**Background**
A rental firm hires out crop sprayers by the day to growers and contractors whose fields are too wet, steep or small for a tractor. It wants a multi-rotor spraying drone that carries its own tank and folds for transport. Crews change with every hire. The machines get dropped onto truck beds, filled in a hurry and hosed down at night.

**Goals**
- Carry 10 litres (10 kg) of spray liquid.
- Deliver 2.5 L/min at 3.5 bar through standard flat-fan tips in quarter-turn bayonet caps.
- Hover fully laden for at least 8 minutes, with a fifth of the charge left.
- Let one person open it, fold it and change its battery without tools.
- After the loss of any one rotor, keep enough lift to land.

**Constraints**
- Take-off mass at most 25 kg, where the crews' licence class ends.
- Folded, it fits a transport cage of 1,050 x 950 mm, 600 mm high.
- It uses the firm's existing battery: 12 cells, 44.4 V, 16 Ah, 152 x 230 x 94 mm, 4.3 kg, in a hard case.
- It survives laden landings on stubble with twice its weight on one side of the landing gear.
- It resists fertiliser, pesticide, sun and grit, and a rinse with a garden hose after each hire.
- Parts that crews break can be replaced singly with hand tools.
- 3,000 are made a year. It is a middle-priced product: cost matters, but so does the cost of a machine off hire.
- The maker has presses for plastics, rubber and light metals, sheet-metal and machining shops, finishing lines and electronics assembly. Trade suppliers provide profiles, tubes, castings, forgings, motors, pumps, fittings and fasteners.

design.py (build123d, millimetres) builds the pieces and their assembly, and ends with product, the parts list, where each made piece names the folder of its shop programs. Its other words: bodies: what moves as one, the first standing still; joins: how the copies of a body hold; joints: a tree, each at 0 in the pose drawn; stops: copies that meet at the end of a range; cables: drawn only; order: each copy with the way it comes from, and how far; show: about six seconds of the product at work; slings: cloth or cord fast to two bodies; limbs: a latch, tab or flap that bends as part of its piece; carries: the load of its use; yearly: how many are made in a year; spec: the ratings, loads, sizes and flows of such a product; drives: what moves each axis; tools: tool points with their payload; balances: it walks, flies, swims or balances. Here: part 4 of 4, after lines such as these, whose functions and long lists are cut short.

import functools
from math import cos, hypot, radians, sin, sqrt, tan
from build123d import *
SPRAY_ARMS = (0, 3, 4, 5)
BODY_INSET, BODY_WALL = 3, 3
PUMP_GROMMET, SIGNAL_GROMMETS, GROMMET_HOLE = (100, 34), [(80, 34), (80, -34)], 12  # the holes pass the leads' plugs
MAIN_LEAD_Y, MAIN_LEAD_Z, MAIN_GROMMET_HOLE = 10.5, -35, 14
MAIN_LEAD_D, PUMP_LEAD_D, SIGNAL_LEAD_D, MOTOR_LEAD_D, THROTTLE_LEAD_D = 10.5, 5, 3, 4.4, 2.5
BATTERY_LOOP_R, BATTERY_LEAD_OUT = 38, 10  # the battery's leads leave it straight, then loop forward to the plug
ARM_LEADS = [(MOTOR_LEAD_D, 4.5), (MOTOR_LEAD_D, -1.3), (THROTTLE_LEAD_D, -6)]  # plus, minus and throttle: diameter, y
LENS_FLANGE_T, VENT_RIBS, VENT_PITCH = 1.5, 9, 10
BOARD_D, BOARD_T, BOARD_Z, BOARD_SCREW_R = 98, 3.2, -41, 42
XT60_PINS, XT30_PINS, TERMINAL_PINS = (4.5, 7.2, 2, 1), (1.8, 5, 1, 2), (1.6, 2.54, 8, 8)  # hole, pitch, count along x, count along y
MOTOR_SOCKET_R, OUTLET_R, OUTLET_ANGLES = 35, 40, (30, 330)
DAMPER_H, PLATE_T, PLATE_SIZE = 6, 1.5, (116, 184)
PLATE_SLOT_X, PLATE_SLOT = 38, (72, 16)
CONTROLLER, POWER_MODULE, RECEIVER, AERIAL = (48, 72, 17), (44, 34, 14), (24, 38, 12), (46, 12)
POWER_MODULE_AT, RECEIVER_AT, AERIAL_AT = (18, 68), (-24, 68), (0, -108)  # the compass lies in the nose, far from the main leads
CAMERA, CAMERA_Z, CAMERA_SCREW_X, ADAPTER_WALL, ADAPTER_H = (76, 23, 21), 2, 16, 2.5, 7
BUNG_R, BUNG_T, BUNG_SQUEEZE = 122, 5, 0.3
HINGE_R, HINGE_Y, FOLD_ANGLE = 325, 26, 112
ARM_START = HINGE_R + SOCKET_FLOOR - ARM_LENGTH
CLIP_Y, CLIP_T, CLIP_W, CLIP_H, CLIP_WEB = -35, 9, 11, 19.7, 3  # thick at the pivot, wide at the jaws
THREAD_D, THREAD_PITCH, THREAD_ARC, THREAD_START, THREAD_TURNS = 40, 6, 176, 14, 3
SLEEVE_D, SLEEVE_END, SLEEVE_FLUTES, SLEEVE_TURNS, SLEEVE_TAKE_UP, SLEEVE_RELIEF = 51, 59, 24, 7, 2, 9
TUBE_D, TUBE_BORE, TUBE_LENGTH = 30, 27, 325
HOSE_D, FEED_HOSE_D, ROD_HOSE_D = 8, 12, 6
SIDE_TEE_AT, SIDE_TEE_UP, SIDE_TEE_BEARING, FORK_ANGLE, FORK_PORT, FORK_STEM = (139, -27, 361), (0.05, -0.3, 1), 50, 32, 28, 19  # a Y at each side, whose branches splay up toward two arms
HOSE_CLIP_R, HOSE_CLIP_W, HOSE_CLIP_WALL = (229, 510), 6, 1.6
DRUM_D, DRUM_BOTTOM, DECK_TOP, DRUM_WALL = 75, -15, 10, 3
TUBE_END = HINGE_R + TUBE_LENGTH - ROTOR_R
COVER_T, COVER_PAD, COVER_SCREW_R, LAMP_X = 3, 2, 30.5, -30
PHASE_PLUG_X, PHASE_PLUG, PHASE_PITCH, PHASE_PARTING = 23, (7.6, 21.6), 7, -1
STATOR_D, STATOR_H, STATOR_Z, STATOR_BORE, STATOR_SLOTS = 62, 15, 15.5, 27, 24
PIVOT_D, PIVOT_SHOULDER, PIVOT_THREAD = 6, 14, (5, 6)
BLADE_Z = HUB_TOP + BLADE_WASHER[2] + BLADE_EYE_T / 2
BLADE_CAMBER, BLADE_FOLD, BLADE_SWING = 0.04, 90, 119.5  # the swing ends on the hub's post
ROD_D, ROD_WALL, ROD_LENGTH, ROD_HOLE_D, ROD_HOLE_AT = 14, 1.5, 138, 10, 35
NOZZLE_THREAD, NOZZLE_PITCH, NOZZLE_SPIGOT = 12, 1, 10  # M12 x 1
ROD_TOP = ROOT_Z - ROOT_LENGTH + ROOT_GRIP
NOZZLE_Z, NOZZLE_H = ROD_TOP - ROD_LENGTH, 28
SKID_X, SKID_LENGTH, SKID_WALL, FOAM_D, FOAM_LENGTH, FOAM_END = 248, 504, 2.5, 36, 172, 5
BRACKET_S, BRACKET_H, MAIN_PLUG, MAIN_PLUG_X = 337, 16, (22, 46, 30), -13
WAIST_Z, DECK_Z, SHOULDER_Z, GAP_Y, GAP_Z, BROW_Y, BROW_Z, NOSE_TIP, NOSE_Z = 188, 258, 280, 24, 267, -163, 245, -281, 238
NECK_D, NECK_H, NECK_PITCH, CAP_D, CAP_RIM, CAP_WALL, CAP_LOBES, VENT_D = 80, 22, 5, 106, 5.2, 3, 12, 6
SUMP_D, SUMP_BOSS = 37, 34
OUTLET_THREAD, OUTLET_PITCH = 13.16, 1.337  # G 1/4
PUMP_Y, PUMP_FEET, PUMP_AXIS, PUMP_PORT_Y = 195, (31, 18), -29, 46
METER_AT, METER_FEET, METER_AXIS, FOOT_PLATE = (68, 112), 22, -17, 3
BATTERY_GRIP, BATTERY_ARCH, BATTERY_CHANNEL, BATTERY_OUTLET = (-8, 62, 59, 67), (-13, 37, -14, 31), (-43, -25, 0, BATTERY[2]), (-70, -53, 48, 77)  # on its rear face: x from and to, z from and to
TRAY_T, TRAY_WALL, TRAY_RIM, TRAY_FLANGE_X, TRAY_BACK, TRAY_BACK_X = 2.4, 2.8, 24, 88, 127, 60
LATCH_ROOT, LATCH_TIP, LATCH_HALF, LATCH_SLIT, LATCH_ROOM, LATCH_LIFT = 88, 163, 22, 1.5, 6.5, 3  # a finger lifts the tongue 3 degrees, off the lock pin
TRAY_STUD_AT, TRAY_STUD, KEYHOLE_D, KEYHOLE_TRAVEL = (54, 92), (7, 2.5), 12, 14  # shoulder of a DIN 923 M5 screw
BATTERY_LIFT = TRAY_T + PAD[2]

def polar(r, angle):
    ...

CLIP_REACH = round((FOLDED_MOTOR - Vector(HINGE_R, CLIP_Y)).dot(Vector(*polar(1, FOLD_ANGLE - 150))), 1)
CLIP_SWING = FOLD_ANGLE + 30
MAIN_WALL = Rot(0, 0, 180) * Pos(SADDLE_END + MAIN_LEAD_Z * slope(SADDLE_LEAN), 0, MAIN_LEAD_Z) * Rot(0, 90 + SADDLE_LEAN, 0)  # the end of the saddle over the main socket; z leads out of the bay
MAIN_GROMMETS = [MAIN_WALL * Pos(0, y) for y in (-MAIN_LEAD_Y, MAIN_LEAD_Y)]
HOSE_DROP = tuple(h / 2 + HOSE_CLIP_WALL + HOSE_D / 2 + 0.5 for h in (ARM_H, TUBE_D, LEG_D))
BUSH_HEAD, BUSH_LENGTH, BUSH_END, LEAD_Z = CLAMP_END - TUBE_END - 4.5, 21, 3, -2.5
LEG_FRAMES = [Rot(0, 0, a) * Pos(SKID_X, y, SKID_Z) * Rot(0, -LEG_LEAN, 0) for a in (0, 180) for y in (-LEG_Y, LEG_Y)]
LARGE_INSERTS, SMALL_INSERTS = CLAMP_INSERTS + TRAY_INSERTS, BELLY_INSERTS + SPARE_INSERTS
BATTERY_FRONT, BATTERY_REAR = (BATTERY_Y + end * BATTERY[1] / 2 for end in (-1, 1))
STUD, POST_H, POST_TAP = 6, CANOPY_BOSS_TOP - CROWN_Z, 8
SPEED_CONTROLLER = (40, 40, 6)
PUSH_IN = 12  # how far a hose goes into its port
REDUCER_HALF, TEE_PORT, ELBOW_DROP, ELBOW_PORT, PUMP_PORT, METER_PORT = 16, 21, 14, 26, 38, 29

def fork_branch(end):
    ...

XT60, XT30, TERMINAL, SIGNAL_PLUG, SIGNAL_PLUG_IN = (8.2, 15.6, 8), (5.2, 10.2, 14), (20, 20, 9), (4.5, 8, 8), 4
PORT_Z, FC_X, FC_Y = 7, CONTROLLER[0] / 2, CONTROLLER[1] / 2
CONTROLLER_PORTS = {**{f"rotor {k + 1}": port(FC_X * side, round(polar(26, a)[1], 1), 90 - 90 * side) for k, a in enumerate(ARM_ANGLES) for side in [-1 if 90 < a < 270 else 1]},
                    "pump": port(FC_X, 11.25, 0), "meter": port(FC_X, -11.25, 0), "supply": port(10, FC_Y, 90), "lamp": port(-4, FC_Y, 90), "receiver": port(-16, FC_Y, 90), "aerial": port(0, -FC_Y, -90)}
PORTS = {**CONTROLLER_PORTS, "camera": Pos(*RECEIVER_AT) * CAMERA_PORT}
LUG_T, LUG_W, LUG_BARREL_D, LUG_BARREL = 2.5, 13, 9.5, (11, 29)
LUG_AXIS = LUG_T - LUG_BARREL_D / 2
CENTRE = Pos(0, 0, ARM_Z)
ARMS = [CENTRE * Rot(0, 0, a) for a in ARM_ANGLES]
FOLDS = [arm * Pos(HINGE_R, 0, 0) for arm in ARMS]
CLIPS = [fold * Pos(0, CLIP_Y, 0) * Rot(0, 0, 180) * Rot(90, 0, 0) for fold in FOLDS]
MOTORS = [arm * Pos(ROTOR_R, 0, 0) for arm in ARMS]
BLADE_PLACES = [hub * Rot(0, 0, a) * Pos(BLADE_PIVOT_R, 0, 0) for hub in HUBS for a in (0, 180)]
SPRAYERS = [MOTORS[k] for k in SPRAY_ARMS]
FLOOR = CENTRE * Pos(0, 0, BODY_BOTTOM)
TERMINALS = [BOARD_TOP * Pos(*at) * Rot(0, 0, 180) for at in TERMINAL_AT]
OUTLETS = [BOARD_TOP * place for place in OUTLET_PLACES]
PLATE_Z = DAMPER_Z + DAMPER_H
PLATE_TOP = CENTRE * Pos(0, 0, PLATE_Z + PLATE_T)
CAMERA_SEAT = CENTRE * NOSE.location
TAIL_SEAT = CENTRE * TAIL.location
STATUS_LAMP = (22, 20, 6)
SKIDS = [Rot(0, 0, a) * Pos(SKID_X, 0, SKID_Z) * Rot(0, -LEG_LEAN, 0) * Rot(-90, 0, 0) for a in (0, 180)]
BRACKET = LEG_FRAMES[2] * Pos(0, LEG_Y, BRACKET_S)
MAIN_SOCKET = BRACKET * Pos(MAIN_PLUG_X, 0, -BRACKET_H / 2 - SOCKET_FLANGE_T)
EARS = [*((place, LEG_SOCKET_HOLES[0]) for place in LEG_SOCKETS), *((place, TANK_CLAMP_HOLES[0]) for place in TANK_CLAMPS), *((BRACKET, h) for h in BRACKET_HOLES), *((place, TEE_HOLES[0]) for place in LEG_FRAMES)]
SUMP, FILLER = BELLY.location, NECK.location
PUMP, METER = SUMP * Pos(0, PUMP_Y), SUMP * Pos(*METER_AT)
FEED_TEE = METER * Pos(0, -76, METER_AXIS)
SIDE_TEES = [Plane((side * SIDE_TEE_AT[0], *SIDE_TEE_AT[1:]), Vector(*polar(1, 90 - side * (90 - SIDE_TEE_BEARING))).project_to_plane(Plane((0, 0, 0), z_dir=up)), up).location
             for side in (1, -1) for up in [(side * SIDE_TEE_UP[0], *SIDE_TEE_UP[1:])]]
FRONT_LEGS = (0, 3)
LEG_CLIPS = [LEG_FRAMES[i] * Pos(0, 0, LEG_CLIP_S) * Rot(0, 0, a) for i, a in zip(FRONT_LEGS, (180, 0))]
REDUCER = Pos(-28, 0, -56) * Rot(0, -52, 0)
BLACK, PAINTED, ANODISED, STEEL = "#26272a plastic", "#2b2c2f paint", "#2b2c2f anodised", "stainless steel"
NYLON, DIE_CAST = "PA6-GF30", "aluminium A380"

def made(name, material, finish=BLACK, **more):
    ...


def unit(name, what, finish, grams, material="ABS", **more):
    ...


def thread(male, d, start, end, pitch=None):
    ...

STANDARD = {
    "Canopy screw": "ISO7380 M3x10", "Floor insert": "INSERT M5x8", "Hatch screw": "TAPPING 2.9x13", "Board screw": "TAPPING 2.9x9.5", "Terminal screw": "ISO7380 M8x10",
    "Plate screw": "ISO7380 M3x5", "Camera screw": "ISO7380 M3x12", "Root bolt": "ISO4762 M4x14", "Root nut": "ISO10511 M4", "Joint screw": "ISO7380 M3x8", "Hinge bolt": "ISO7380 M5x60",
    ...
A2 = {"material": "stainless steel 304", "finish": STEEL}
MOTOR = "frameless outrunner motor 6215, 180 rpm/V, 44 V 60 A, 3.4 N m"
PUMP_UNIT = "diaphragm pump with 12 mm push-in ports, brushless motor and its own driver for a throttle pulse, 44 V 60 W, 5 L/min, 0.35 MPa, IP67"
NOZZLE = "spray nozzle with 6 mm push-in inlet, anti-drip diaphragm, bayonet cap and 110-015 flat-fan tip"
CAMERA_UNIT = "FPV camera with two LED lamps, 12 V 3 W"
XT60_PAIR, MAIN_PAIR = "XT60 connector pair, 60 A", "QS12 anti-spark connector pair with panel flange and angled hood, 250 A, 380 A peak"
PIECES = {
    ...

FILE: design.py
    **made("Inner arm", "aluminium 6063-T6", ANODISED), **made("Root collar", "rubber EPDM", "black rubber"), **made("Inner hose clip", "TPE", "black rubber"), **made("Outer hose clip", "TPE", "black rubber"), **made("Arm clip", "PA6"),
    **made("Inner half", NYLON), **made("Outer half", NYLON), **made("Lock sleeve", NYLON), **made("Arm plate", "aluminium 5052-H32", ANODISED), **made("Arm bung", "rubber EPDM", "black rubber"),
    **made("Motor base", DIE_CAST, PAINTED), **made("Motor cover", DIE_CAST, PAINTED), **made("Bell", DIE_CAST, PAINTED), **made("Rotor shaft", "stainless steel 303", STEEL),
    **made("Lead bush", "rubber EPDM", "black rubber"), **made("Cover gasket", "rubber EPDM", "black rubber"), **made("Hub", "aluminium 6061-T6", ANODISED), **made("Hub plate", "aluminium 5052-H32", ANODISED),
    **made("Clockwise blade", NYLON), **made("Anticlockwise blade", NYLON),
    **made("Rod root", "silicone", "black rubber"), **made("Drop rod", "aluminium 6061-T6", ANODISED), **made("Leg socket", NYLON), **made("Leg", "aluminium 6061-T6", ANODISED), **made("Tank clamp", NYLON),
    **made("Plug bracket", NYLON), **made("Skid tee", NYLON), **made("Skid", "aluminium 6061-T6", ANODISED), **made("Skid sleeve", "foam", "black rubber"),
    **made("Tank", "HDPE", "#f2f2f0 plastic"), **made("Filler cap", "PP"), **made("Cap gasket", "rubber EPDM", "black rubber"), **made("Cap tether", "rubber EPDM", "black rubber"),
    **made("Sump cap", "PP"), **made("Sump gasket", "rubber EPDM", "black rubber"), **made("Battery tray", NYLON),
    **made("Battery pad", "rubber EPDM", "black rubber"), **made("Leg hose clip", "TPE", "black rubber"),
    **{name: {"bought": size, **(A2 if size.startswith(("ISO", "TAPPING")) else {})} for name, size in STANDARD.items()},
    **unit("Outer arm", "roll-wrapped carbon tube 30 x 27, cut to 325, notched and drilled", "#2d2e30 plastic", 68, "carbon fibre"),
    **unit("Stator", MOTOR, "copper", 215, "copper"), **unit("Magnet ring", MOTOR, "zinc steel", 78, "steel"),
    **unit("Speed controller", "potted field-oriented speed controller with three-pole phase socket, 80 A, 61 V", "#1c5a32 plastic", 55), **unit("Arm lamp", "LED navigation lamp, green, 5 V 1 W", "#7fd33a plastic", 5, "PC"),
    **unit("Shaft washer", "washer ISO 7093 M4", STEEL, 1, "stainless steel 304"), **unit("Blade bush", "sintered bronze bush 6 x 9 x 8", "brass", 2, "sintered bronze"),
    **unit("Blade washer", "nylon shim 6 x 18 x 0.5", BLACK, 0.1, "PA6"), **unit("Phase plug", "MR60 three-pole plug, 60 A", "#e0b010 plastic", 5, "PA6"),
    **unit("Blade bolt", "low-head shoulder screw 6 x 14, M5 x 6, class 12.9, zinc flake", "zinc steel", 5.5, "steel", threads=[thread(True, PIVOT_THREAD[0], (0, 0, -PIVOT_SHOULDER), (0, 0, -PIVOT_SHOULDER - PIVOT_THREAD[1]))]),
    **unit("Blade spring", "disc spring DIN 2093 C 12.5 x 6.2 x 0.35, free height 0.8, 150 N", STEEL, 0.3, "stainless spring steel 301"),
    **unit("Tray screw", "shoulder screw DIN 923 M5 x 2.5", STEEL, 3.5, "stainless steel 304", threads=[thread(True, 5, (0, 0, -TRAY_STUD[1]), (0, 0, -TRAY_STUD[1] - 7))]),
    **unit("Rod spacer", "flanged spacer for M3, 4.5 x 3.4", STEEL, 0.4, "stainless steel 304"),
    **unit("Nozzle body", NOZZLE, BLACK, 24, "PP", threads=[thread(True, NOZZLE_THREAD, (0, 0, 0), (0, 0, NOZZLE_SPIGOT), NOZZLE_PITCH)]),
    **unit("Nozzle cap", NOZZLE, "#19b919 plastic", 8, "PP"),

    **unit("Hose reducer", "push-in hose reducer 8-6", "#232a78 plastic", 5, "acetal (POM)"), **unit("Side tee", "push-in hose splitter, Y-shaped, 8-8-8", "#232a78 plastic", 10, "acetal (POM)"),
    **unit("Feed tee", "push-in hose tee 8-12-8", "#232a78 plastic", 14, "acetal (POM)"),
    **unit("Outlet elbow", "push-in swivel elbow 12, G 1/4 with captive O-ring", BLACK, 18, "acetal (POM)", threads=[thread(True, OUTLET_THREAD, (0, 0, 0), (0, 0, 9), OUTLET_PITCH)]),
    **unit("Strainer", "suction strainer, 50 mesh", STEEL, 6, "stainless steel 316"), **unit("Vent valve", "snap-in rubber vent valve", "black rubber", 1, "rubber EPDM"),
    **unit("Pump", PUMP_UNIT, BLACK, 290, "PP"), **unit("Pump rotor", PUMP_UNIT, "zinc steel", 110, "steel"), **unit("Flow meter", "pulse flow meter with 12 mm push-in ports, 0.2 to 6 L/min, 5 V", "white plastic", 45, "acetal (POM)"),
    **unit("Lock pin", "extra low head screw M5x8, head 9 x 2, black", "blackened steel", 2, "stainless steel 304", threads=[thread(True, 5, (0, 0, 0), (0, 0, -8))]),
    **unit("Battery", "lithium polymer battery 12S 44.4 V 16 Ah 25C in a hard case, with protection board and thermistor", "#17181a plastic", 4300), **unit("Battery strap", "hook-and-loop strap 25 x 450", "black fabric", 14, "fabric"),
    **unit("Main socket", MAIN_PAIR, BLACK, 48, "PA6"), **unit("Battery plug", MAIN_PAIR, BLACK, 46, "PA6"),
    **unit("Motor socket", XT60_PAIR, "#e0b010 plastic", 4, "PA6"), **unit("Motor plug", XT60_PAIR, "#e0b010 plastic", 4, "PA6"), **unit("Outlet", "XT30 connector pair, 15 A", "#e0b010 plastic", 3, "PA6"),
    **unit("Arm fuse", "surface-mount fuse 60 A, 75 V, 12 x 10 x 5, opening within 1 s at 360 A", "white plastic", 2, "FR4"),
    **unit("Terminal", "board terminal M8, 20 x 20 with 64 pins, 400 A", "tin", 28, "brass", threads=[thread(False, 8, (0, 0, 0), (0, 0, TERMINAL[2]))]),
    **unit("Cable lug", "narrow crimp lug M8, 25 mm2, sleeved", "tin", 10, "copper"), **unit("Signal plug", "keyed signal plug, 2 A", "white plastic", 0.4, "PA6"),
    **unit("Main grommet", "slit cable grommet 14 x 10.5", "black rubber", 0.5, "rubber EPDM"), **unit("Pump grommet", "slit cable grommet 12 x 5", "black rubber", 0.8, "rubber EPDM"),
    **unit("Grommet", "slit cable grommet 12 x 3", "black rubber", 0.9, "rubber EPDM"), **unit("Clip washer", "rubber washer 5 x 10 x 1", "black rubber", 0.1, "rubber EPDM"),
    **unit("Canopy post", "hexagon spacer M3 x 18, male and female", STEEL, 3, "stainless steel 304", threads=[thread(True, 3, (0, 0, 0), (0, 0, -STUD)), thread(False, 3, (0, 0, POST_H), (0, 0, POST_H - POST_TAP))]),
    **unit("Damper", "vibration mount M3, 8 x 6", "#3a3a3a plastic", 2, "steel", threads=[thread(True, 3, (0, 0, 0), (0, 0, -STUD)), thread(False, 3, (0, 0, DAMPER_H), (0, 0, 1.5))]),
    **unit("Flight controller", "flight controller with gyros, accelerometers and barometer, 5 V 3 W", "#3c3f45 plastic", 87), **unit("Power module", "power module 60 V to 12 V and 5 V, 3 A", "#3c3f45 plastic", 40),
    **unit("Receiver", "radio receiver 2.4 GHz with video and telemetry transmitter and a 12 V camera socket, 5 V 2 W", BLACK, 17), **unit("Satellite aerial", "satellite receiver with compass, 5 V", "white plastic", 40), **unit("Status lamp", "LED status lamp module, 5 V 1 W", "white plastic", 5),
    **unit("Camera", CAMERA_UNIT, BLACK, 50, threads=[thread(False, 3, (x, 0, 0), (x, 0, 8)) for x in (-CAMERA_SCREW_X, CAMERA_SCREW_X)]),
    **unit("Camera lens", CAMERA_UNIT, "#5c6470 plastic", 1, "glass"), **unit("Camera lamp", CAMERA_UNIT, "#b5b878 plastic", 1, "PC")}

SIX, FOUR = range(6), range(4)


def of(name, k, each=1):
    """The copies of a piece that belong to the k-th arm, leg or rod."""
    return [f"{name}-{k * each + i + 1}" for i in range(each)]


def one(name, k):
    return f"{name}-{k + 1}"


def every(name, count):
    return of(name, 0, count)


def blade_copy(i):
    return one("Anticlockwise blade" if i // 2 % 2 else "Clockwise blade", i // 4 * 2 + i % 2)


def point(place, *at):
    return [round(v, 3) for v in (place * Pos(*at or (0, 0, 0))).position]


def way(place, *direction):
    return [round(v, 5) for v in (place * Pos(*direction)).position - place.position]


ARM_PARTS = {"Outer half": 1, "Outer arm": 1, "Outer hose clip": 1, "Motor base": 1, "Clamp screw": 2, "Lead bush": 1, "Motor cover": 1, "Cover screw": 4, "Speed controller": 1, "Arm lamp": 1, "Stator": 1,
             "Locating screw": 1, "Cover gasket": 1, "Phase plug": 1, "Lower bearing outer ring": 1, "Upper bearing outer ring": 1}
ROD_PARTS = {"Rod root": 1, "Rod spacer": 2, "Rod screw": 2, "Drop rod": 1, "Nozzle body": 1, "Nozzle cap": 1, "Hose reducer": 1}
ROTOR_PARTS = {"Bell": 1, "Magnet ring": 1, "Rotor shaft": 1, "Lower bearing inner ring": 1, "Upper bearing inner ring": 1, "Shaft washer": 1, "Shaft screw": 1, "Hub": 1, "Hub screw": 2, "Hub plate": 1,
               "Hub plate screw": 2, "Blade washer": 4, "Blade spring": 2, "Blade bolt": 2}


def parts(kinds, k):
    return [copy for name, each in kinds.items() for copy in of(name, k, each)]


BODIES = {"frame": ["Body-1"], "cap": ["Filler cap-1", "Cap gasket-1", "Vent valve-1"], "sump cap": ["Sump cap-1", "Sump gasket-1", "Strainer-1", "Outlet elbow-1"], "pump rotor": ["Pump rotor-1"]}
JOINTS = [{"name": "cap", "type": "screw", "on": "frame", "moves": "cap", "at": point(FILLER), "axis": way(FILLER, 0, 0, 1), "pitch": NECK_PITCH, "range": [0, 1260], "comes_out": True},
          {"name": "sump", "type": "screw", "on": "frame", "moves": "sump cap", "at": point(SUMP), "axis": way(SUMP, 0, 0, -1), "pitch": NECK_PITCH, "range": [0, 1260], "comes_out": True},
          {"name": "pump", "type": "hinge", "on": "frame", "moves": "pump rotor", "at": point(PUMP, 0, 0, PUMP_AXIS), "axis": way(PUMP, 0, 1, 0)}]
STOPS, DRIVES = [], [{"joint": "pump", "by": ["Pump-1", "Pump rotor-1"], "rated": 0.2, "peak": 0.4, "speed": 18000}]
UP, DOWN, JAW_SPRING = [0, 0, 1], [0, 0, -1], 9
UNLOCKED = 360 * SLEEVE_TURNS


def stowed(k):
    """Sleeve unscrewed and blades laid back, so that the k-th arm can fold."""
    return {f"sleeve {k + 1}": UNLOCKED, f"blade {2 * k + 1}": BLADE_FOLD, f"blade {2 * k + 2}": -BLADE_FOLD}


# A folding arm ends in its neighbour's clip. The rotors' speed is the motor's limit; its peak torque turns these blades at about 5,350 rpm, for 12 kg of thrust.
for k in SIX:
    n, ahead = k + 1, (k + 1) % 6
    BODIES |= {f"arm {n}": parts(ARM_PARTS, k) + (parts(ROD_PARTS, SPRAY_ARMS.index(k)) if k in SPRAY_ARMS else []), f"sleeve {n}": of("Lock sleeve", k), f"clip {n}": of("Arm clip", k) + of("Clip washer", k, 2), f"rotor {n}": parts(ROTOR_PARTS, k)}
    JOINTS += [{"name": f"fold {n}", "type": "hinge", "on": "frame", "moves": f"arm {n}", "at": point(FOLDS[k], 0, HINGE_Y, 0), "axis": UP, "range": [0, FOLD_ANGLE],
                "after": {**stowed(k), **stowed(ahead), f"fold {ahead + 1}": 70, f"clip {ahead + 1}": CLIP_SWING, f"upper jaw {ahead + 1}": JAW_SPRING, f"lower jaw {ahead + 1}": JAW_SPRING},
                "holds_by": [one("Lock sleeve", k), one("Inner half", k)]},
               {"name": f"sleeve {n}", "type": "screw", "on": f"arm {n}", "moves": f"sleeve {n}", "at": point(FOLDS[k]), "axis": way(FOLDS[k], 1, 0, 0), "pitch": THREAD_PITCH, "range": [0, UNLOCKED], "comes_out": True},
               {"name": f"clip {n}", "type": "hinge", "on": "frame", "moves": f"clip {n}", "at": point(FOLDS[k], 0, CLIP_Y, 0), "axis": UP, "range": [-9, 186], "holds_by": [one("Clip washer", 2 * k), one("Inner half", k)]},
               {"name": f"rotor {n}", "type": "hinge", "on": f"arm {n}", "moves": f"rotor {n}", "at": point(MOTORS[k]), "axis": UP if k % 2 else DOWN}]
    STOPS.append({"joint": f"fold {n}", "at": FOLD_ANGLE, "between": [one("Outer arm", k), one("Arm clip", ahead)]})
    DRIVES.append({"joint": f"rotor {n}", "by": [one("Stator", k), one("Magnet ring", k)], "rated": 1.4, "peak": 3.4, "speed": 6198 * 6})
    for i in (2 * k, 2 * k + 1):
        BODIES[f"blade {i + 1}"] = [blade_copy(i), one("Blade bush", i)]
        JOINTS.append({"name": f"blade {i + 1}", "type": "hinge", "on": f"rotor {n}", "moves": f"blade {i + 1}", "at": point(BLADE_PLACES[i], 0, 0, BLADE_Z), "axis": UP, "range": [-BLADE_SWING, BLADE_SWING],
                       "holds_by": [one("Blade washer", 2 * i + 1), blade_copy(i)]})

JAW_ROOT = (CLIP_REACH - 6, TUBE_D / 2)
JAWS = [{"name": f"{name} jaw {k + 1}", "of": one("Arm clip", k), "box": [[JAW_ROOT[0], min(10 * side, 22 * side), -CLIP_W], [CLIP_REACH + 18, max(10 * side, 22 * side), CLIP_W]],
         "at": point(CLIPS[k], JAW_ROOT[0], side * JAW_ROOT[1], 0), "axis": way(CLIPS[k], 0, 0, side), "range": [0, JAW_SPRING]} for k in SIX for name, side in (("upper", 1), ("lower", -1))]

LATCH = {"name": "latch", "of": "Battery tray-1", "box": [[-LATCH_HALF - 0.5, LATCH_ROOT + 1, -1], [LATCH_HALF + 0.5, LATCH_TIP + 1, TRAY_T + 1]], "at": [0, LATCH_ROOT + 1, DECK_Z + TRAY_T / 2], "axis": [1, 0, 0], "range": [0, LATCH_LIFT]}

JOINS = [*([copy, "Body-1", "press"] for copy in every("Floor insert", 8)), *([copy, "Tank-1", "press"] for copy in every("Large tank insert", len(LARGE_INSERTS)) + every("Small tank insert", len(SMALL_INSERTS))),
         *([copy, "Power board-1", "solder"] for copy in every("Motor socket", 6) + every("Outlet", 2) + every("Terminal", 2) + every("Arm fuse", 6)),
         *([f"{name}-1", "Controller plate-1", "glue"] for name in ("Flight controller", "Power module", "Receiver", "Satellite aerial")),
         *([one("Signal plug", i), "Flight controller-1" if name in CONTROLLER_PORTS else "Receiver-1", "press"] for i, name in enumerate(PORTS)), ["Canopy gasket-1", "Canopy-1", "glue"],
         ["Tail lens-1", "Body-1", "glue"], ["Status lamp-1", "Tail lens-1", "glue"], ["Strainer-1", "Sump gasket-1", "press"], ["Vent valve-1", "Filler cap-1", "snap"],
         ["Cap gasket-1", "Filler cap-1", "press"], ["Sump gasket-1", "Sump cap-1", "press"], *([strap, "Battery-1", "tie"] for strap in every("Battery strap", 2)), *([strap, "Battery tray-1", "tie"] for strap in every("Battery strap", 2)),
         *([one(a, k), one(b, k), how] for k in SIX for a, b, how in (
             ("Arm bung", "Inner arm", "press"), ("Phase plug", "Motor base", "glue"), ("Root collar", "Inner arm", "press"), ("Inner hose clip", "Inner arm", "press"), ("Outer arm", "Outer half", "glue"), ("Outer hose clip", "Outer arm", "press"), ("Motor base", "Outer arm", "clamp"),
             ("Speed controller", "Motor cover", "glue"), ("Arm lamp", "Motor cover", "glue"), ("Lead bush", "Motor base", "press"), ("Stator", "Motor base", "glue"), ("Lower bearing outer ring", "Motor base", "glue"),
             ("Upper bearing outer ring", "Motor base", "glue"), ("Magnet ring", "Bell", "glue"), ("Rotor shaft", "Bell", "press"), ("Upper bearing inner ring", "Rotor shaft", "press"))),
         *([one(a, k), one(b, k), how] for k in FOUR for a, b, how in (("Drop rod", "Rod root", "press"), ("Leg socket", "Leg", "clamp"), ("Tank clamp", "Leg", "clamp"), ("Skid tee", "Leg", "clamp"))),
         *([one("Skid sleeve", k), one("Skid", k // 2), "press"] for k in FOUR), ["Plug bracket-1", "Leg-3", "clamp"], ["Plug bracket-1", "Leg-4", "clamp"],
         *([one("Leg hose clip", i), one("Leg", k), "press"] for i, k in enumerate(FRONT_LEGS)), *([pad, "Battery tray-1", "glue"] for pad in every("Battery pad", 3)),
         *([one("Blade bush", i), blade_copy(i), "press"] for i in range(12)),
         *([screw, one(nut, k), "glue"] for k in SIX for name, each, nut in (("Shaft screw", 1, "Rotor shaft"), ("Blade bolt", 2, "Hub"), ("Hub screw", 2, "Bell"), ("Hub plate screw", 2, "Bell"))
           for screw in of(name, k, each))]  # thread locker; the other screws that go into metal without a lock nut take it too, and aren't listed


def put(copies, direction=None, travel=30, **more):
    return {"put": [copies] if isinstance(copies, str) else copies, **({"from": direction, "travel": travel} if direction else {}), **more}


def group(name, steps, direction, travel, **more):
    return [{"group": name, "steps": steps}, put(f"@{name}", direction, travel, **more)]


def ring_screw(i):
    return [put(one("Ring screw", i), way(EARS[i][0], 0, -1, 0), 22), put(one("Ring nut", i), way(EARS[i][0], 0, 1, 0), 10)]


def arm_steps(k):
    out, inward, left, right = (way(ARMS[k], *d) for d in ((1, 0, 0), (-1, 0, 0), (0, 1, 0), (0, -1, 0)))
    # The upper bearing is pressed on by its inner ring, and the rotor is balanced, before it goes in; the balancing putty isn't drawn
    rotor = [put(one("Bell", k)), put(one("Magnet ring", k), DOWN), put(one("Rotor shaft", k), UP, 45), put([one("Upper bearing outer ring", k), one("Upper bearing inner ring", k)], DOWN, 30)]
    cover = [put(one("Motor cover", k)), put(one("Speed controller", k), UP), put(one("Arm lamp", k), DOWN), put(one("Cover gasket", k), UP)]
    power_unit = [put(one("Motor base", k)), put([one("Lower bearing outer ring", k), one("Lower bearing inner ring", k)], DOWN, 35), put([one("Stator", k), one("Phase plug", k)], UP, 35),
                  *group(f"rotor {k + 1}", rotor, UP, 40), put(one("Shaft washer", k), DOWN), put(one("Shaft screw", k), DOWN, 35), *group(f"cover {k + 1}", cover, DOWN, 25),
                  put(of("Cover screw", k, 4), DOWN, 15), put(one("Lead bush", k), inward, 55)]
    outer_arm = [put(one("Outer half", k)), put(one("Outer arm", k), out, 75)]
    return [put(one("Root collar", k), out, 180), put(one("Inner hose clip", k), out, 100), put(one("Inner half", k), out, 65), *(put(of("Joint screw", 3 * k + i, 2), d, 10) for i, d in enumerate((UP, left, right))),
            put(one("Arm clip", k), right, 20), put(of("Clip washer", k, 2), right, 20), put(one("Clip bolt", k), UP, 65), put(one("Clip nut", k), DOWN, 12),
            *group(f"outer arm {k + 1}", outer_arm, out, 60), put(one("Hinge bolt", k), UP, 65), put(one("Hinge nut", k), DOWN, 12),
            put(one("Lock sleeve", k), path=[way(ARMS[k], x, 0, 0) for x in (SLEEVE_TURNS * THREAD_PITCH, TUBE_LENGTH)], lead=THREAD_PITCH, at=point(FOLDS[k])),
            put(one("Outer hose clip", k), out, 150), *group(f"power unit {k + 1}", power_unit, out, 40), put(one("Locating screw", k), UP, 10), put(of("Clamp screw", k, 2), right, 22)]


def rod_steps(i):
    rod = [put(one("Drop rod", i)), put(one("Rod root", i), UP), put([one("Nozzle body", i), one("Nozzle cap", i)], DOWN, 20)]
    return [*group(f"rod {i + 1}", rod, DOWN, 20), put(of("Rod spacer", i, 2), DOWN, 8), put(of("Rod screw", i, 2), DOWN, 12), put(one("Hose reducer", i), way(SPRAYERS[i], 0, 1, 0))]


def propeller_steps(k):  # all blades have been trimmed to one moment
    washers = of("Blade washer", k, 4)
    blades = [step for i in (2 * k, 2 * k + 1) for step in group(f"blade {i + 1}", [put(blade_copy(i)), put(one("Blade bush", i), UP, 8)], UP, 30)]
    return [put(one("Hub", k), UP), put(of("Hub screw", k, 2), UP), put(washers[::2], UP), *blades, put(washers[1::2], UP), put(of("Blade spring", k, 2), UP), put(one("Hub plate", k), UP),
            put(of("Hub plate screw", k, 2) + of("Blade bolt", k, 2), UP)]


def gear_steps(side):
    legs = (2 * side, 2 * side + 1)
    down = way(LEG_FRAMES[legs[0]], 0, 0, -1)
    skid = [put(one("Skid", side)), *(put(one("Skid tee", i), way(LEG_FRAMES[i], 0, end, 0), 220) for i, end in zip(legs, (-1, 1))),
            put(of("Skid bolt", side, 2), way(LEG_FRAMES[legs[0]], -1, 0, 0), 32), put(of("Skid nut", side, 2), way(LEG_FRAMES[legs[0]], 1, 0, 0), 8),
            *(put(one("Skid sleeve", i), way(SKIDS[side], 0, 0, end), FOAM_LENGTH + 5) for i, end in zip(legs, (-1, 1)))]
    socket = [put("Plug bracket-1"), put(["Main socket-1", "Battery plug-1"], down, 35), put(every("Socket bolt", 2), down, 30), put(every("Socket nut", 2), way(BRACKET, 0, 0, 1), 10)]
    bracket = [*group("plug bracket", socket, down, 385), *ring_screw(8), *ring_screw(9)] if side else []
    return [put(of("Leg socket", side, 2), DOWN), put(of("Leg socket washer", side, 4), DOWN, 8), put(of("Leg socket screw", side, 4), DOWN, 15), put(of("Leg", side, 2), down, 45),
            put(of("Leg bolt", side, 2), way(LEG_FRAMES[legs[0]], 0, -1, 0), 32), put(of("Leg nut", side, 2), way(LEG_FRAMES[legs[0]], 0, 1, 0), 8),
            *(step for i in legs for step in ring_screw(i)), *bracket, put(one("Leg hose clip", side), down, 290),
            put(of("Tank clamp", side, 2), down, 220), *(step for i in legs for step in ring_screw(4 + i)), *group(f"skid {side + 1}", skid, down, 40), *(step for i in legs for step in ring_screw(10 + i))]


UNDER_TANK, OVER_NECK, AHEAD = way(SUMP, 0, 0, -1), way(FILLER, 0, 0, 1), way(CAMERA_SEAT, 0, 0, 1)
BOARD_STEPS = [put("Power board-1"), put(every("Arm fuse", 6), DOWN), put(every("Terminal", 2) + every("Outlet", 2), UP), put(every("Motor socket", 6) + every("Motor plug", 6), UP), put("Hatch-1", DOWN), put(every("Board screw", 4), UP),
               put("Hatch gasket-1", UP, 40)]
TANK_STEPS = [put("Tank-1"), *(put(one(name, i), list(-h["along"]), 15) for name, holes in (("Large tank insert", LARGE_INSERTS), ("Small tank insert", SMALL_INSERTS)) for i, h in enumerate(holes)),
              *group("sump", [put("Sump cap-1"), put("Sump gasket-1", way(SUMP, 0, 0, 1)), put("Strainer-1", way(SUMP, 0, 0, 1)), put("Outlet elbow-1", UNDER_TANK, 15)], UNDER_TANK, 45,
                     lead=NECK_PITCH, at=point(SUMP)),
              put(["Pump-1", "Pump rotor-1"], UNDER_TANK), put("Flow meter-1", UNDER_TANK), put(every("Pump screw", 6), UNDER_TANK, 15),
              put(every("Tray screw", 4), UP, 15), put("Cap tether-1", in_place="threaded"),
              *group("cap", [put("Filler cap-1"), put("Cap gasket-1", way(FILLER, 0, 0, -1))], OVER_NECK, 25, lead=NECK_PITCH, at=point(FILLER)), put("Vent valve-1", OVER_NECK, 12)]
ORDER = [put("Body-1"), put(every("Floor insert", 8), DOWN, 12), put([*every("Grommet", 2), "Pump grommet-1"], DOWN, 10),
         put(every("Main grommet", 2), way(MAIN_WALL, 0, 0, 1), 10),
         put("Camera adapter-1", AHEAD), put(["Camera-1", "Camera lens-1", *every("Camera lamp", 2)], AHEAD), put(every("Camera screw", 2), way(CAMERA_SEAT, 0, 0, -1), 15),
         *group("tail lamp", [put("Tail lens-1"), put("Status lamp-1", way(TAIL_SEAT, 0, 0, -1), 10)], way(TAIL_SEAT, 0, 1, 0), 35),
         *group("power board", BOARD_STEPS, DOWN, 35), put(every("Hatch screw", 6), DOWN, 15), put(every("Cable lug", 2), UP, 70), put(every("Terminal screw", 2), UP, 70),
         put("Arm plate-1", UP, 65), *(step for k in SIX for step in group(f"inner arm {k + 1}", [put(one("Inner arm", k)), put(one("Arm bung", k), way(ARMS[k], -1, 0, 0), 90)], way(ARMS[k], 1, 0, 0), 110)),
         put(every("Root bolt", 12), UP, 55), put(every("Root washer", 12), DOWN), put(every("Root nut", 12), DOWN), put("Arm plate-2", UP), put(every("Arm plate screw", 18), UP),
         *gear_steps(0), *gear_steps(1), *group("tank", TANK_STEPS, [0, -1, 0], 380), *(put(of("Tank screw", i, 2), way(LEG_FRAMES[i], 1, 0, 0), 15) for i in FOUR),
         *(step for k in SIX for step in arm_steps(k)), *(step for i in FOUR for step in rod_steps(i)), put("Feed tee-1", UNDER_TANK), put("Side tee-1", [1, 0, 0]), put("Side tee-2", [-1, 0, 0]),
         put(every("Canopy post", 6), UP), put(every("Damper", 4), UP), put("Controller plate-1", UP), put(every("Plate screw", 4), UP), put(["Flight controller-1", "Power module-1", "Receiver-1", "Satellite aerial-1"], UP),
         *(put(one("Signal plug", i), way(place, 0, 0, 1), SIGNAL_PLUG_IN + 0.5) for i, place in enumerate(PORTS.values())),
         *group("canopy", [put("Canopy-1"), put("Canopy gasket-1", DOWN, 10)], UP, 40), put(every("Canopy washer", 6), UP), put(every("Canopy screw", 6), UP), *(step for k in SIX for step in propeller_steps(k)),
         *group("battery", [put("Battery tray-1"), put(every("Battery pad", 3), UP), put("Battery-1", UP), put(every("Battery strap", 2), in_place="tied")], None, None,
                path=[[0, KEYHOLE_TRAVEL, 0], [0, 0, 7], [0, 310, 0]]), put("Lock pin-1", UP, 15)]


def cable(d, finish, first, last, *stretches):
    """A lead or hose through stretches (body, place, points in that place); it leaves along first and arrives along last."""
    spots = [(body, Vector(point(place, *p))) for body, place, points in stretches for p in points]
    runs = [b - a for (_, a), (_, b) in zip(spots, spots[1:])]
    ways = [Vector(way(stretches[0][1], *first)), *(a / a.length ** 2 + b / b.length ** 2 for a, b in zip(runs, runs[1:])), Vector(way(stretches[-1][1], *last))]
    return {"d": d, "finish": finish, "through": [[body, list(at), [round(v, 3) for v in w.normalized()]] for (body, at), w in zip(spots, ways)]}


INNER_WAVES, OUTER_WAVES = range(165, 290, 40), range(366, 615, 40)


def waves(crests, y, height):
    """Slack inside an arm: the fold draws 43 mm of the motor lead."""
    return [(x, y, height * (-1) ** i) for i, x in enumerate(crests)]


#   44.4 V: six XT60 sockets, two 3.3 mm2 leads an arm, speed controllers (25 A, 60 A at full thrust), phase plugs, three 3.3 mm2 phase leads, stators; a fused XT30 each to pump (1.4 A) and power module.
#   Under the board, a 60 A fuse guards the plus of each arm's socket. An arm's two leads are twisted, and are drawn side by side
#   12 V and 5 V, 3 A: from the power module to the flight controller, and on to receiver, satellite aerial, status lamp and flow meter, each through a keyed plug.
# The camera plugs into the receiver, which passes the 12 V on to it.
#   Each speed controller takes its throttle pulse from the flight controller and feeds its own lamp. There are no brakes, encoders or fans.
#   The pump's driver takes a seventh throttle pulse, by which the flight controller starts it and holds the metered flow; without a pulse it stands still, and the nozzles' diaphragms shut.
X, Y, Z, WORLD = (1, 0, 0), (0, 1, 0), (0, 0, 1), Pos()
SHEATH, RED, HOSE = "black rubber", "red rubber", "#e9ebee plastic"
FC_Z = PLATE_Z + PLATE_T + PORT_Z
PLUG_TOP = BOARD_Z + BOARD_T + 2 * XT60[2]
CONTROLLER_FACE = -SPEED_CONTROLLER[0] / 2


def plugged(name):
    """Where a lead leaves its plug in the flight controller or the receiver."""
    return "frame", PLATE_TOP * PORTS[name], [(0, 0, SIGNAL_PLUG[2] - SIGNAL_PLUG_IN)]


def along_arm(k, y):
    """A lead's way from the bung through the fold to the speed controller."""
    arm = f"arm {k + 1}"
    return [("frame", ARMS[k], [*((BUNG_R + x, y, 0) for x in (-4, BUNG_T + 4)), *waves(INNER_WAVES, y, 9), (HINGE_R - 10, y, 0)]), (arm, ARMS[k], [(HINGE_R + 12, y, 0), *waves(OUTER_WAVES, y, -9.5)]),
            (arm, MOTORS[k], [(x, y, LEAD_Z) for x in (TUBE_END - 8, TUBE_END + 4, CONTROLLER_FACE)])]


def through_floor(at):
    return "frame", FLOOR, [(*at, z) for z in (-5, BODY_WALL + 2)]


CABLES = []
for k in SIX:
    arm, (plus, minus, throttle) = f"arm {k + 1}", (y for _, y in ARM_LEADS)
    exit_at = PORTS[f"rotor {k + 1}"].position
    slot_x = (PLATE_SLOT_X + 6) * exit_at.X / FC_X
    CABLES += [
        cable(MOTOR_LEAD_D, RED, Z, X, ("frame", ARMS[k], [(MOTOR_SOCKET_R + XT60_PINS[1] / 2, 0, PLUG_TOP), (ARM_START, plus - 0.5, -2), (90, plus, -1)]), *along_arm(k, plus)),
        cable(MOTOR_LEAD_D, SHEATH, Z, X, ("frame", ARMS[k], [(MOTOR_SOCKET_R - XT60_PINS[1] / 2, 0, PLUG_TOP), (ARM_START, minus, 0), (90, minus, 1)]), *along_arm(k, minus)),
        cable(THROTTLE_LEAD_D, SHEATH, Z, X, plugged(f"rotor {k + 1}"), ("frame", CENTRE, [(slot_x, 1.2 * exit_at.Y, PLATE_Z - 8)]), ("frame", ARMS[k], [(ARM_START + 4, throttle - 1, 2), (90, throttle, 3)]), *along_arm(k, throttle)),
        *(cable(MOTOR_LEAD_D, SHEATH, Z, Z, (arm, MOTORS[k], [(PHASE_PLUG_X, phase * PHASE_PITCH, z) for z in (DECK_TOP + 1, STATOR_Z - 2.5)])) for phase in (-1, 0, 1)),
        cable(1.5, RED, Z, X, (arm, MOTORS[k], [(LAMP_X + 4, 0, DRUM_BOTTOM), (CONTROLLER_FACE, 0, DRUM_BOTTOM + 6)]))]
for i, (side, finish) in enumerate(((1, RED), (-1, SHEATH))):
    hood = MAIN_SOCKET * Pos(-8, -MAIN_PLUG[1] / 2, -MAIN_PLUG[2] / 2 + 3 + 6 * side)
    outlet = Pos(sum(BATTERY_OUTLET[:2]) / 2, BATTERY_REAR + 5, DECK_Z + BATTERY_LIFT + sum(BATTERY_OUTLET[2:]) / 2 + 6 * side)
    loop = outlet * Pos(-BATTERY_LOOP_R, BATTERY_LEAD_OUT)
    CABLES += [cable(MAIN_LEAD_D, finish, X, (0, 0, -1), ("frame", TERMINALS[i], [(LUG_BARREL[1], 0, TERMINAL[2] + LUG_AXIS)]), ("frame", CENTRE * MAIN_GROMMETS[i], [(0, 0, -2), (0, 0, BODY_WALL + 2)]),
                     ("frame", MAIN_SOCKET, [(0, -MAIN_LEAD_Y * side, MAIN_PLUG[2] + rise) for rise in (28, 0)])),
               cable(MAIN_LEAD_D, finish, (0, -1, 0), (0, -1, 0), ("frame", hood, [(0, 0, 0), (0, -35, 0)]), ("frame", loop, [polar(BATTERY_LOOP_R, a) for a in range(180, -1, -30)]), ("frame", outlet, [(0, 0, 0)]))]
CABLES += [
    cable(4, SHEATH, Z, Y, ("frame", OUTLETS[1], [(0, 0, XT30[2])]), ("frame", CENTRE, [(37, -19, 0), (43, -11, PLATE_Z), (43, 14, FC_Z + 8), (35, 38, FC_Z + 1), (34, POWER_MODULE_AT[1] - POWER_MODULE[1] / 2, FC_Z)])),
    *(cable(SIGNAL_LEAD_D, SHEATH, Z, (0, 1 if y > 0 else -1, 0), plugged(name), ("frame", CENTRE, [(PORTS[name].position.X, y, FC_Z)]))
      for name, y in (("supply", POWER_MODULE_AT[1] - POWER_MODULE[1] / 2), ("receiver", RECEIVER_AT[1] - RECEIVER[1] / 2), ("aerial", AERIAL_AT[1] + AERIAL[0] / 2))),
    cable(2.5, SHEATH, Z, Z, plugged("lamp"), ("frame", CENTRE, [(-8, 53, FC_Z), (-8, 88, FC_Z - 1), (-3, 115, 28)]), ("frame", TAIL_SEAT, [(0, 18, -BODY_WALL - LENS_FLANGE_T - STATUS_LAMP[2])])),
    cable(SIGNAL_LEAD_D, SHEATH, Z, Z, plugged("camera"), ("frame", CENTRE, [(-33, 22, FC_Z + 6), (-34, -24, FC_Z + 6), (-32, -64, FC_Z + 1), (-30, -104, FC_Z - 2), (-14, -123, 12)]), ("frame", CAMERA_SEAT, [(0, 0, -6), (0, 0, ADAPTER_WALL)])),
    cable(PUMP_LEAD_D, SHEATH, X, (0, 0, -1), ("frame", PUMP, [(24.5, -40, PUMP_AXIS), (76, -42, -38)]), ("frame", WORLD, [(138, 34, 137), (170, 26, 176), (158, 24, 222), (131, 24, 288), (103, 34, 355)]),
          through_floor(PUMP_GROMMET), ("frame", CENTRE, [(84, 41, -19), (71, 37, -4), (40, 26, -6)]), ("frame", OUTLETS[0], [(0, 0, XT30[2])])),
    cable(SIGNAL_LEAD_D, SHEATH, X, (0, 0, -1), ("frame", PUMP, [(24.5, -47, PUMP_AXIS), (76, -49, -38)]), ("frame", WORLD, [(138, 27, 137), (170, 19, 176), (157, 17, 222), (129, 17, 288), (88, 32, 355)]),
          through_floor(SIGNAL_GROMMETS[0]), ("frame", CENTRE, [(79, 35, 0), (72, 32, 28), (52, 16, FC_Z + 1)]), plugged("pump")),
    cable(SIGNAL_LEAD_D, SHEATH, X, (0, 0, -1), ("frame", METER, [(16.5, 0, -20)]), ("frame", WORLD, [(136, -2, 139), (169, -10, 176), (156, -12, 222), (128, -14, 288), (88, -32, 355)]),
          through_floor(SIGNAL_GROMMETS[1]), ("frame", CENTRE, [(79, -35, 0), (72, -32, 28), (52, -16, FC_Z + 1)]), plugged("meter")),
    cable(FEED_HOSE_D, HOSE, (-1, 0, 0), X, ("frame", SUMP, [(-ELBOW_PORT, 0, -SUMP_BOSS - ELBOW_DROP), (-86, 47, -43)]), ("frame", PUMP, [(-90, PUMP_PORT_Y - 32, PUMP_AXIS), (-PUMP_PORT, PUMP_PORT_Y, PUMP_AXIS)])),
    cable(FEED_HOSE_D, HOSE, X, (0, -1, 0), ("frame", PUMP, [(PUMP_PORT, PUMP_PORT_Y, PUMP_AXIS), (78, PUMP_PORT_Y - 26, -24), (82, PUMP_PORT_Y - 40, -22)]), ("frame", METER, [(0, METER_PORT, METER_AXIS)])),
    cable(FEED_HOSE_D, HOSE, (0, -1, 0), (0, -1, 0), ("frame", METER, [(0, -METER_PORT, METER_AXIS)]), ("frame", FEED_TEE, [(0, TEE_PORT + 3, 0)]))]

for tee, clip, side in zip(SIDE_TEES, LEG_CLIPS, (1, -1)):
    CABLES.append(cable(HOSE_D, HOSE, (side, 0, 0), Z, ("frame", FEED_TEE, [(side * TEE_PORT, 0, 0), *([(-160, 0, 3)] if side < 0 else [])]),
                        ("frame", WORLD, [(side * 148, -50, 140), (side * 174, -33, 178), (side * 168, -34, 214)]), ("frame", clip, [(0, -HOSE_DROP[2], z) for z in (-8, 8)]),
                        ("frame", WORLD, [(side * 144, -31, 302)]), ("frame", tee, [(0, 0, depth - FORK_STEM) for depth in (0, PUSH_IN)])))
for k in SPRAY_ARMS:
    arm, reducer_place = f"arm {k + 1}", MOTORS[k] * REDUCER
    tee, end = SIDE_TEES[k in (3, 4)], 1 if k in (0, 3) else -1
    hand = 1 if k in (0, 5) else -1
    approach = [(178, -15 * hand, -30)] if end > 0 else [(142, 68 * hand, -35), (185, 22 * hand, -29)]
    CABLES += [cable(HOSE_D, HOSE, fork_branch(end), (0, 0, -1), ("frame", tee, [tuple(Vector(fork_branch(end)) * (FORK_PORT - depth)) for depth in (PUSH_IN, 0)]),
                     ("frame", ARMS[k], [*approach, *((HOSE_CLIP_R[0] + x, 0, -HOSE_DROP[0]) for x in (-5, 10)), (290, 0, -34)]),
                     (arm, ARMS[k], [(380, 0, -33), *((HOSE_CLIP_R[1] + x, 0, -HOSE_DROP[1]) for x in (-10, 10)), (620, 0, -32)]), (arm, reducer_place, [(0, 0, REDUCER_HALF)])),
               cable(ROD_HOSE_D, HOSE, (0, 0, -1), (0, 0, -1), (arm, reducer_place, [(0, 0, -REDUCER_HALF)]), (arm, MOTORS[k], [*((0, 0, ROD_TOP - ROD_HOLE_AT - drop) for drop in (10, 50)), (0, 0, NOZZLE_Z)]))]

FOLDED = {name: value for k in SIX for name, value in stowed(k).items()}
product = {
    "name": "Six-rotor folding crop-spraying drone, 10 L",
    "yearly": 3000,
    "pieces": PIECES,
    "bodies": BODIES,
    "joins": JOINS,
    "joints": JOINTS,
    "stops": STOPS,
    "drives": DRIVES,
    "limbs": [*JAWS, LATCH],
    "slings": [["Cap tether-1", "frame", "cap"]],
    "balances": True,
    "tools": [{"on": "Tank-1", "at": [0, -20, 200], "payload_kg": 10}],
    "carries": [{"on": ["Tank-1"], "newtons": 100}],
    "cables": CABLES,
    "order": ORDER,
    "show": [{"move": {"pump": 2160, **{f"rotor {k + 1}": 1440 for k in SIX}}, "seconds": 2.5, "steady": True},
             {"move": {**FOLDED, **{f"clip {k + 1}": CLIP_SWING for k in SIX}}, "seconds": 1.2},
             {"move": {**{f"fold {k + 1}": FOLD_ANGLE - 4 for k in SIX}, **{jaw["name"]: JAW_SPRING for jaw in JAWS}}, "seconds": 1.8},
             {"move": {f"fold {k + 1}": FOLD_ANGLE for k in SIX}, "seconds": 0.4},
             {"move": {jaw["name"]: 0 for jaw in JAWS}, "seconds": 0.1}],
    # Dry with its battery: frame 5.0, tank 1.11, power units 4.59, battery 4.3, pump 0.4 and electronics 0.5 kg
    "spec": {"grams": 15900, "size": [1495, None, 500], "volts": 44.4, "watts": 3300,
             "loads": [{"on": one("Hub", k), "newtons": 111, "way": UP} for k in (0, 1)],  # a rotor's full thrust
             # The passage is listed as far as the outlet; hoses lead on through pump and meter to four nozzles, 2.5 L/min at 3.5 bar
             "flows": [{"of": "water", "bar": 0.02, "in": [0, -20, 200], "out": point(SUMP, 4 - ELBOW_PORT, 0, -SUMP_BOSS - ELBOW_DROP), "bore": 2}],
             "mates": [["Sump cap-1", "G1/4"]]},
}
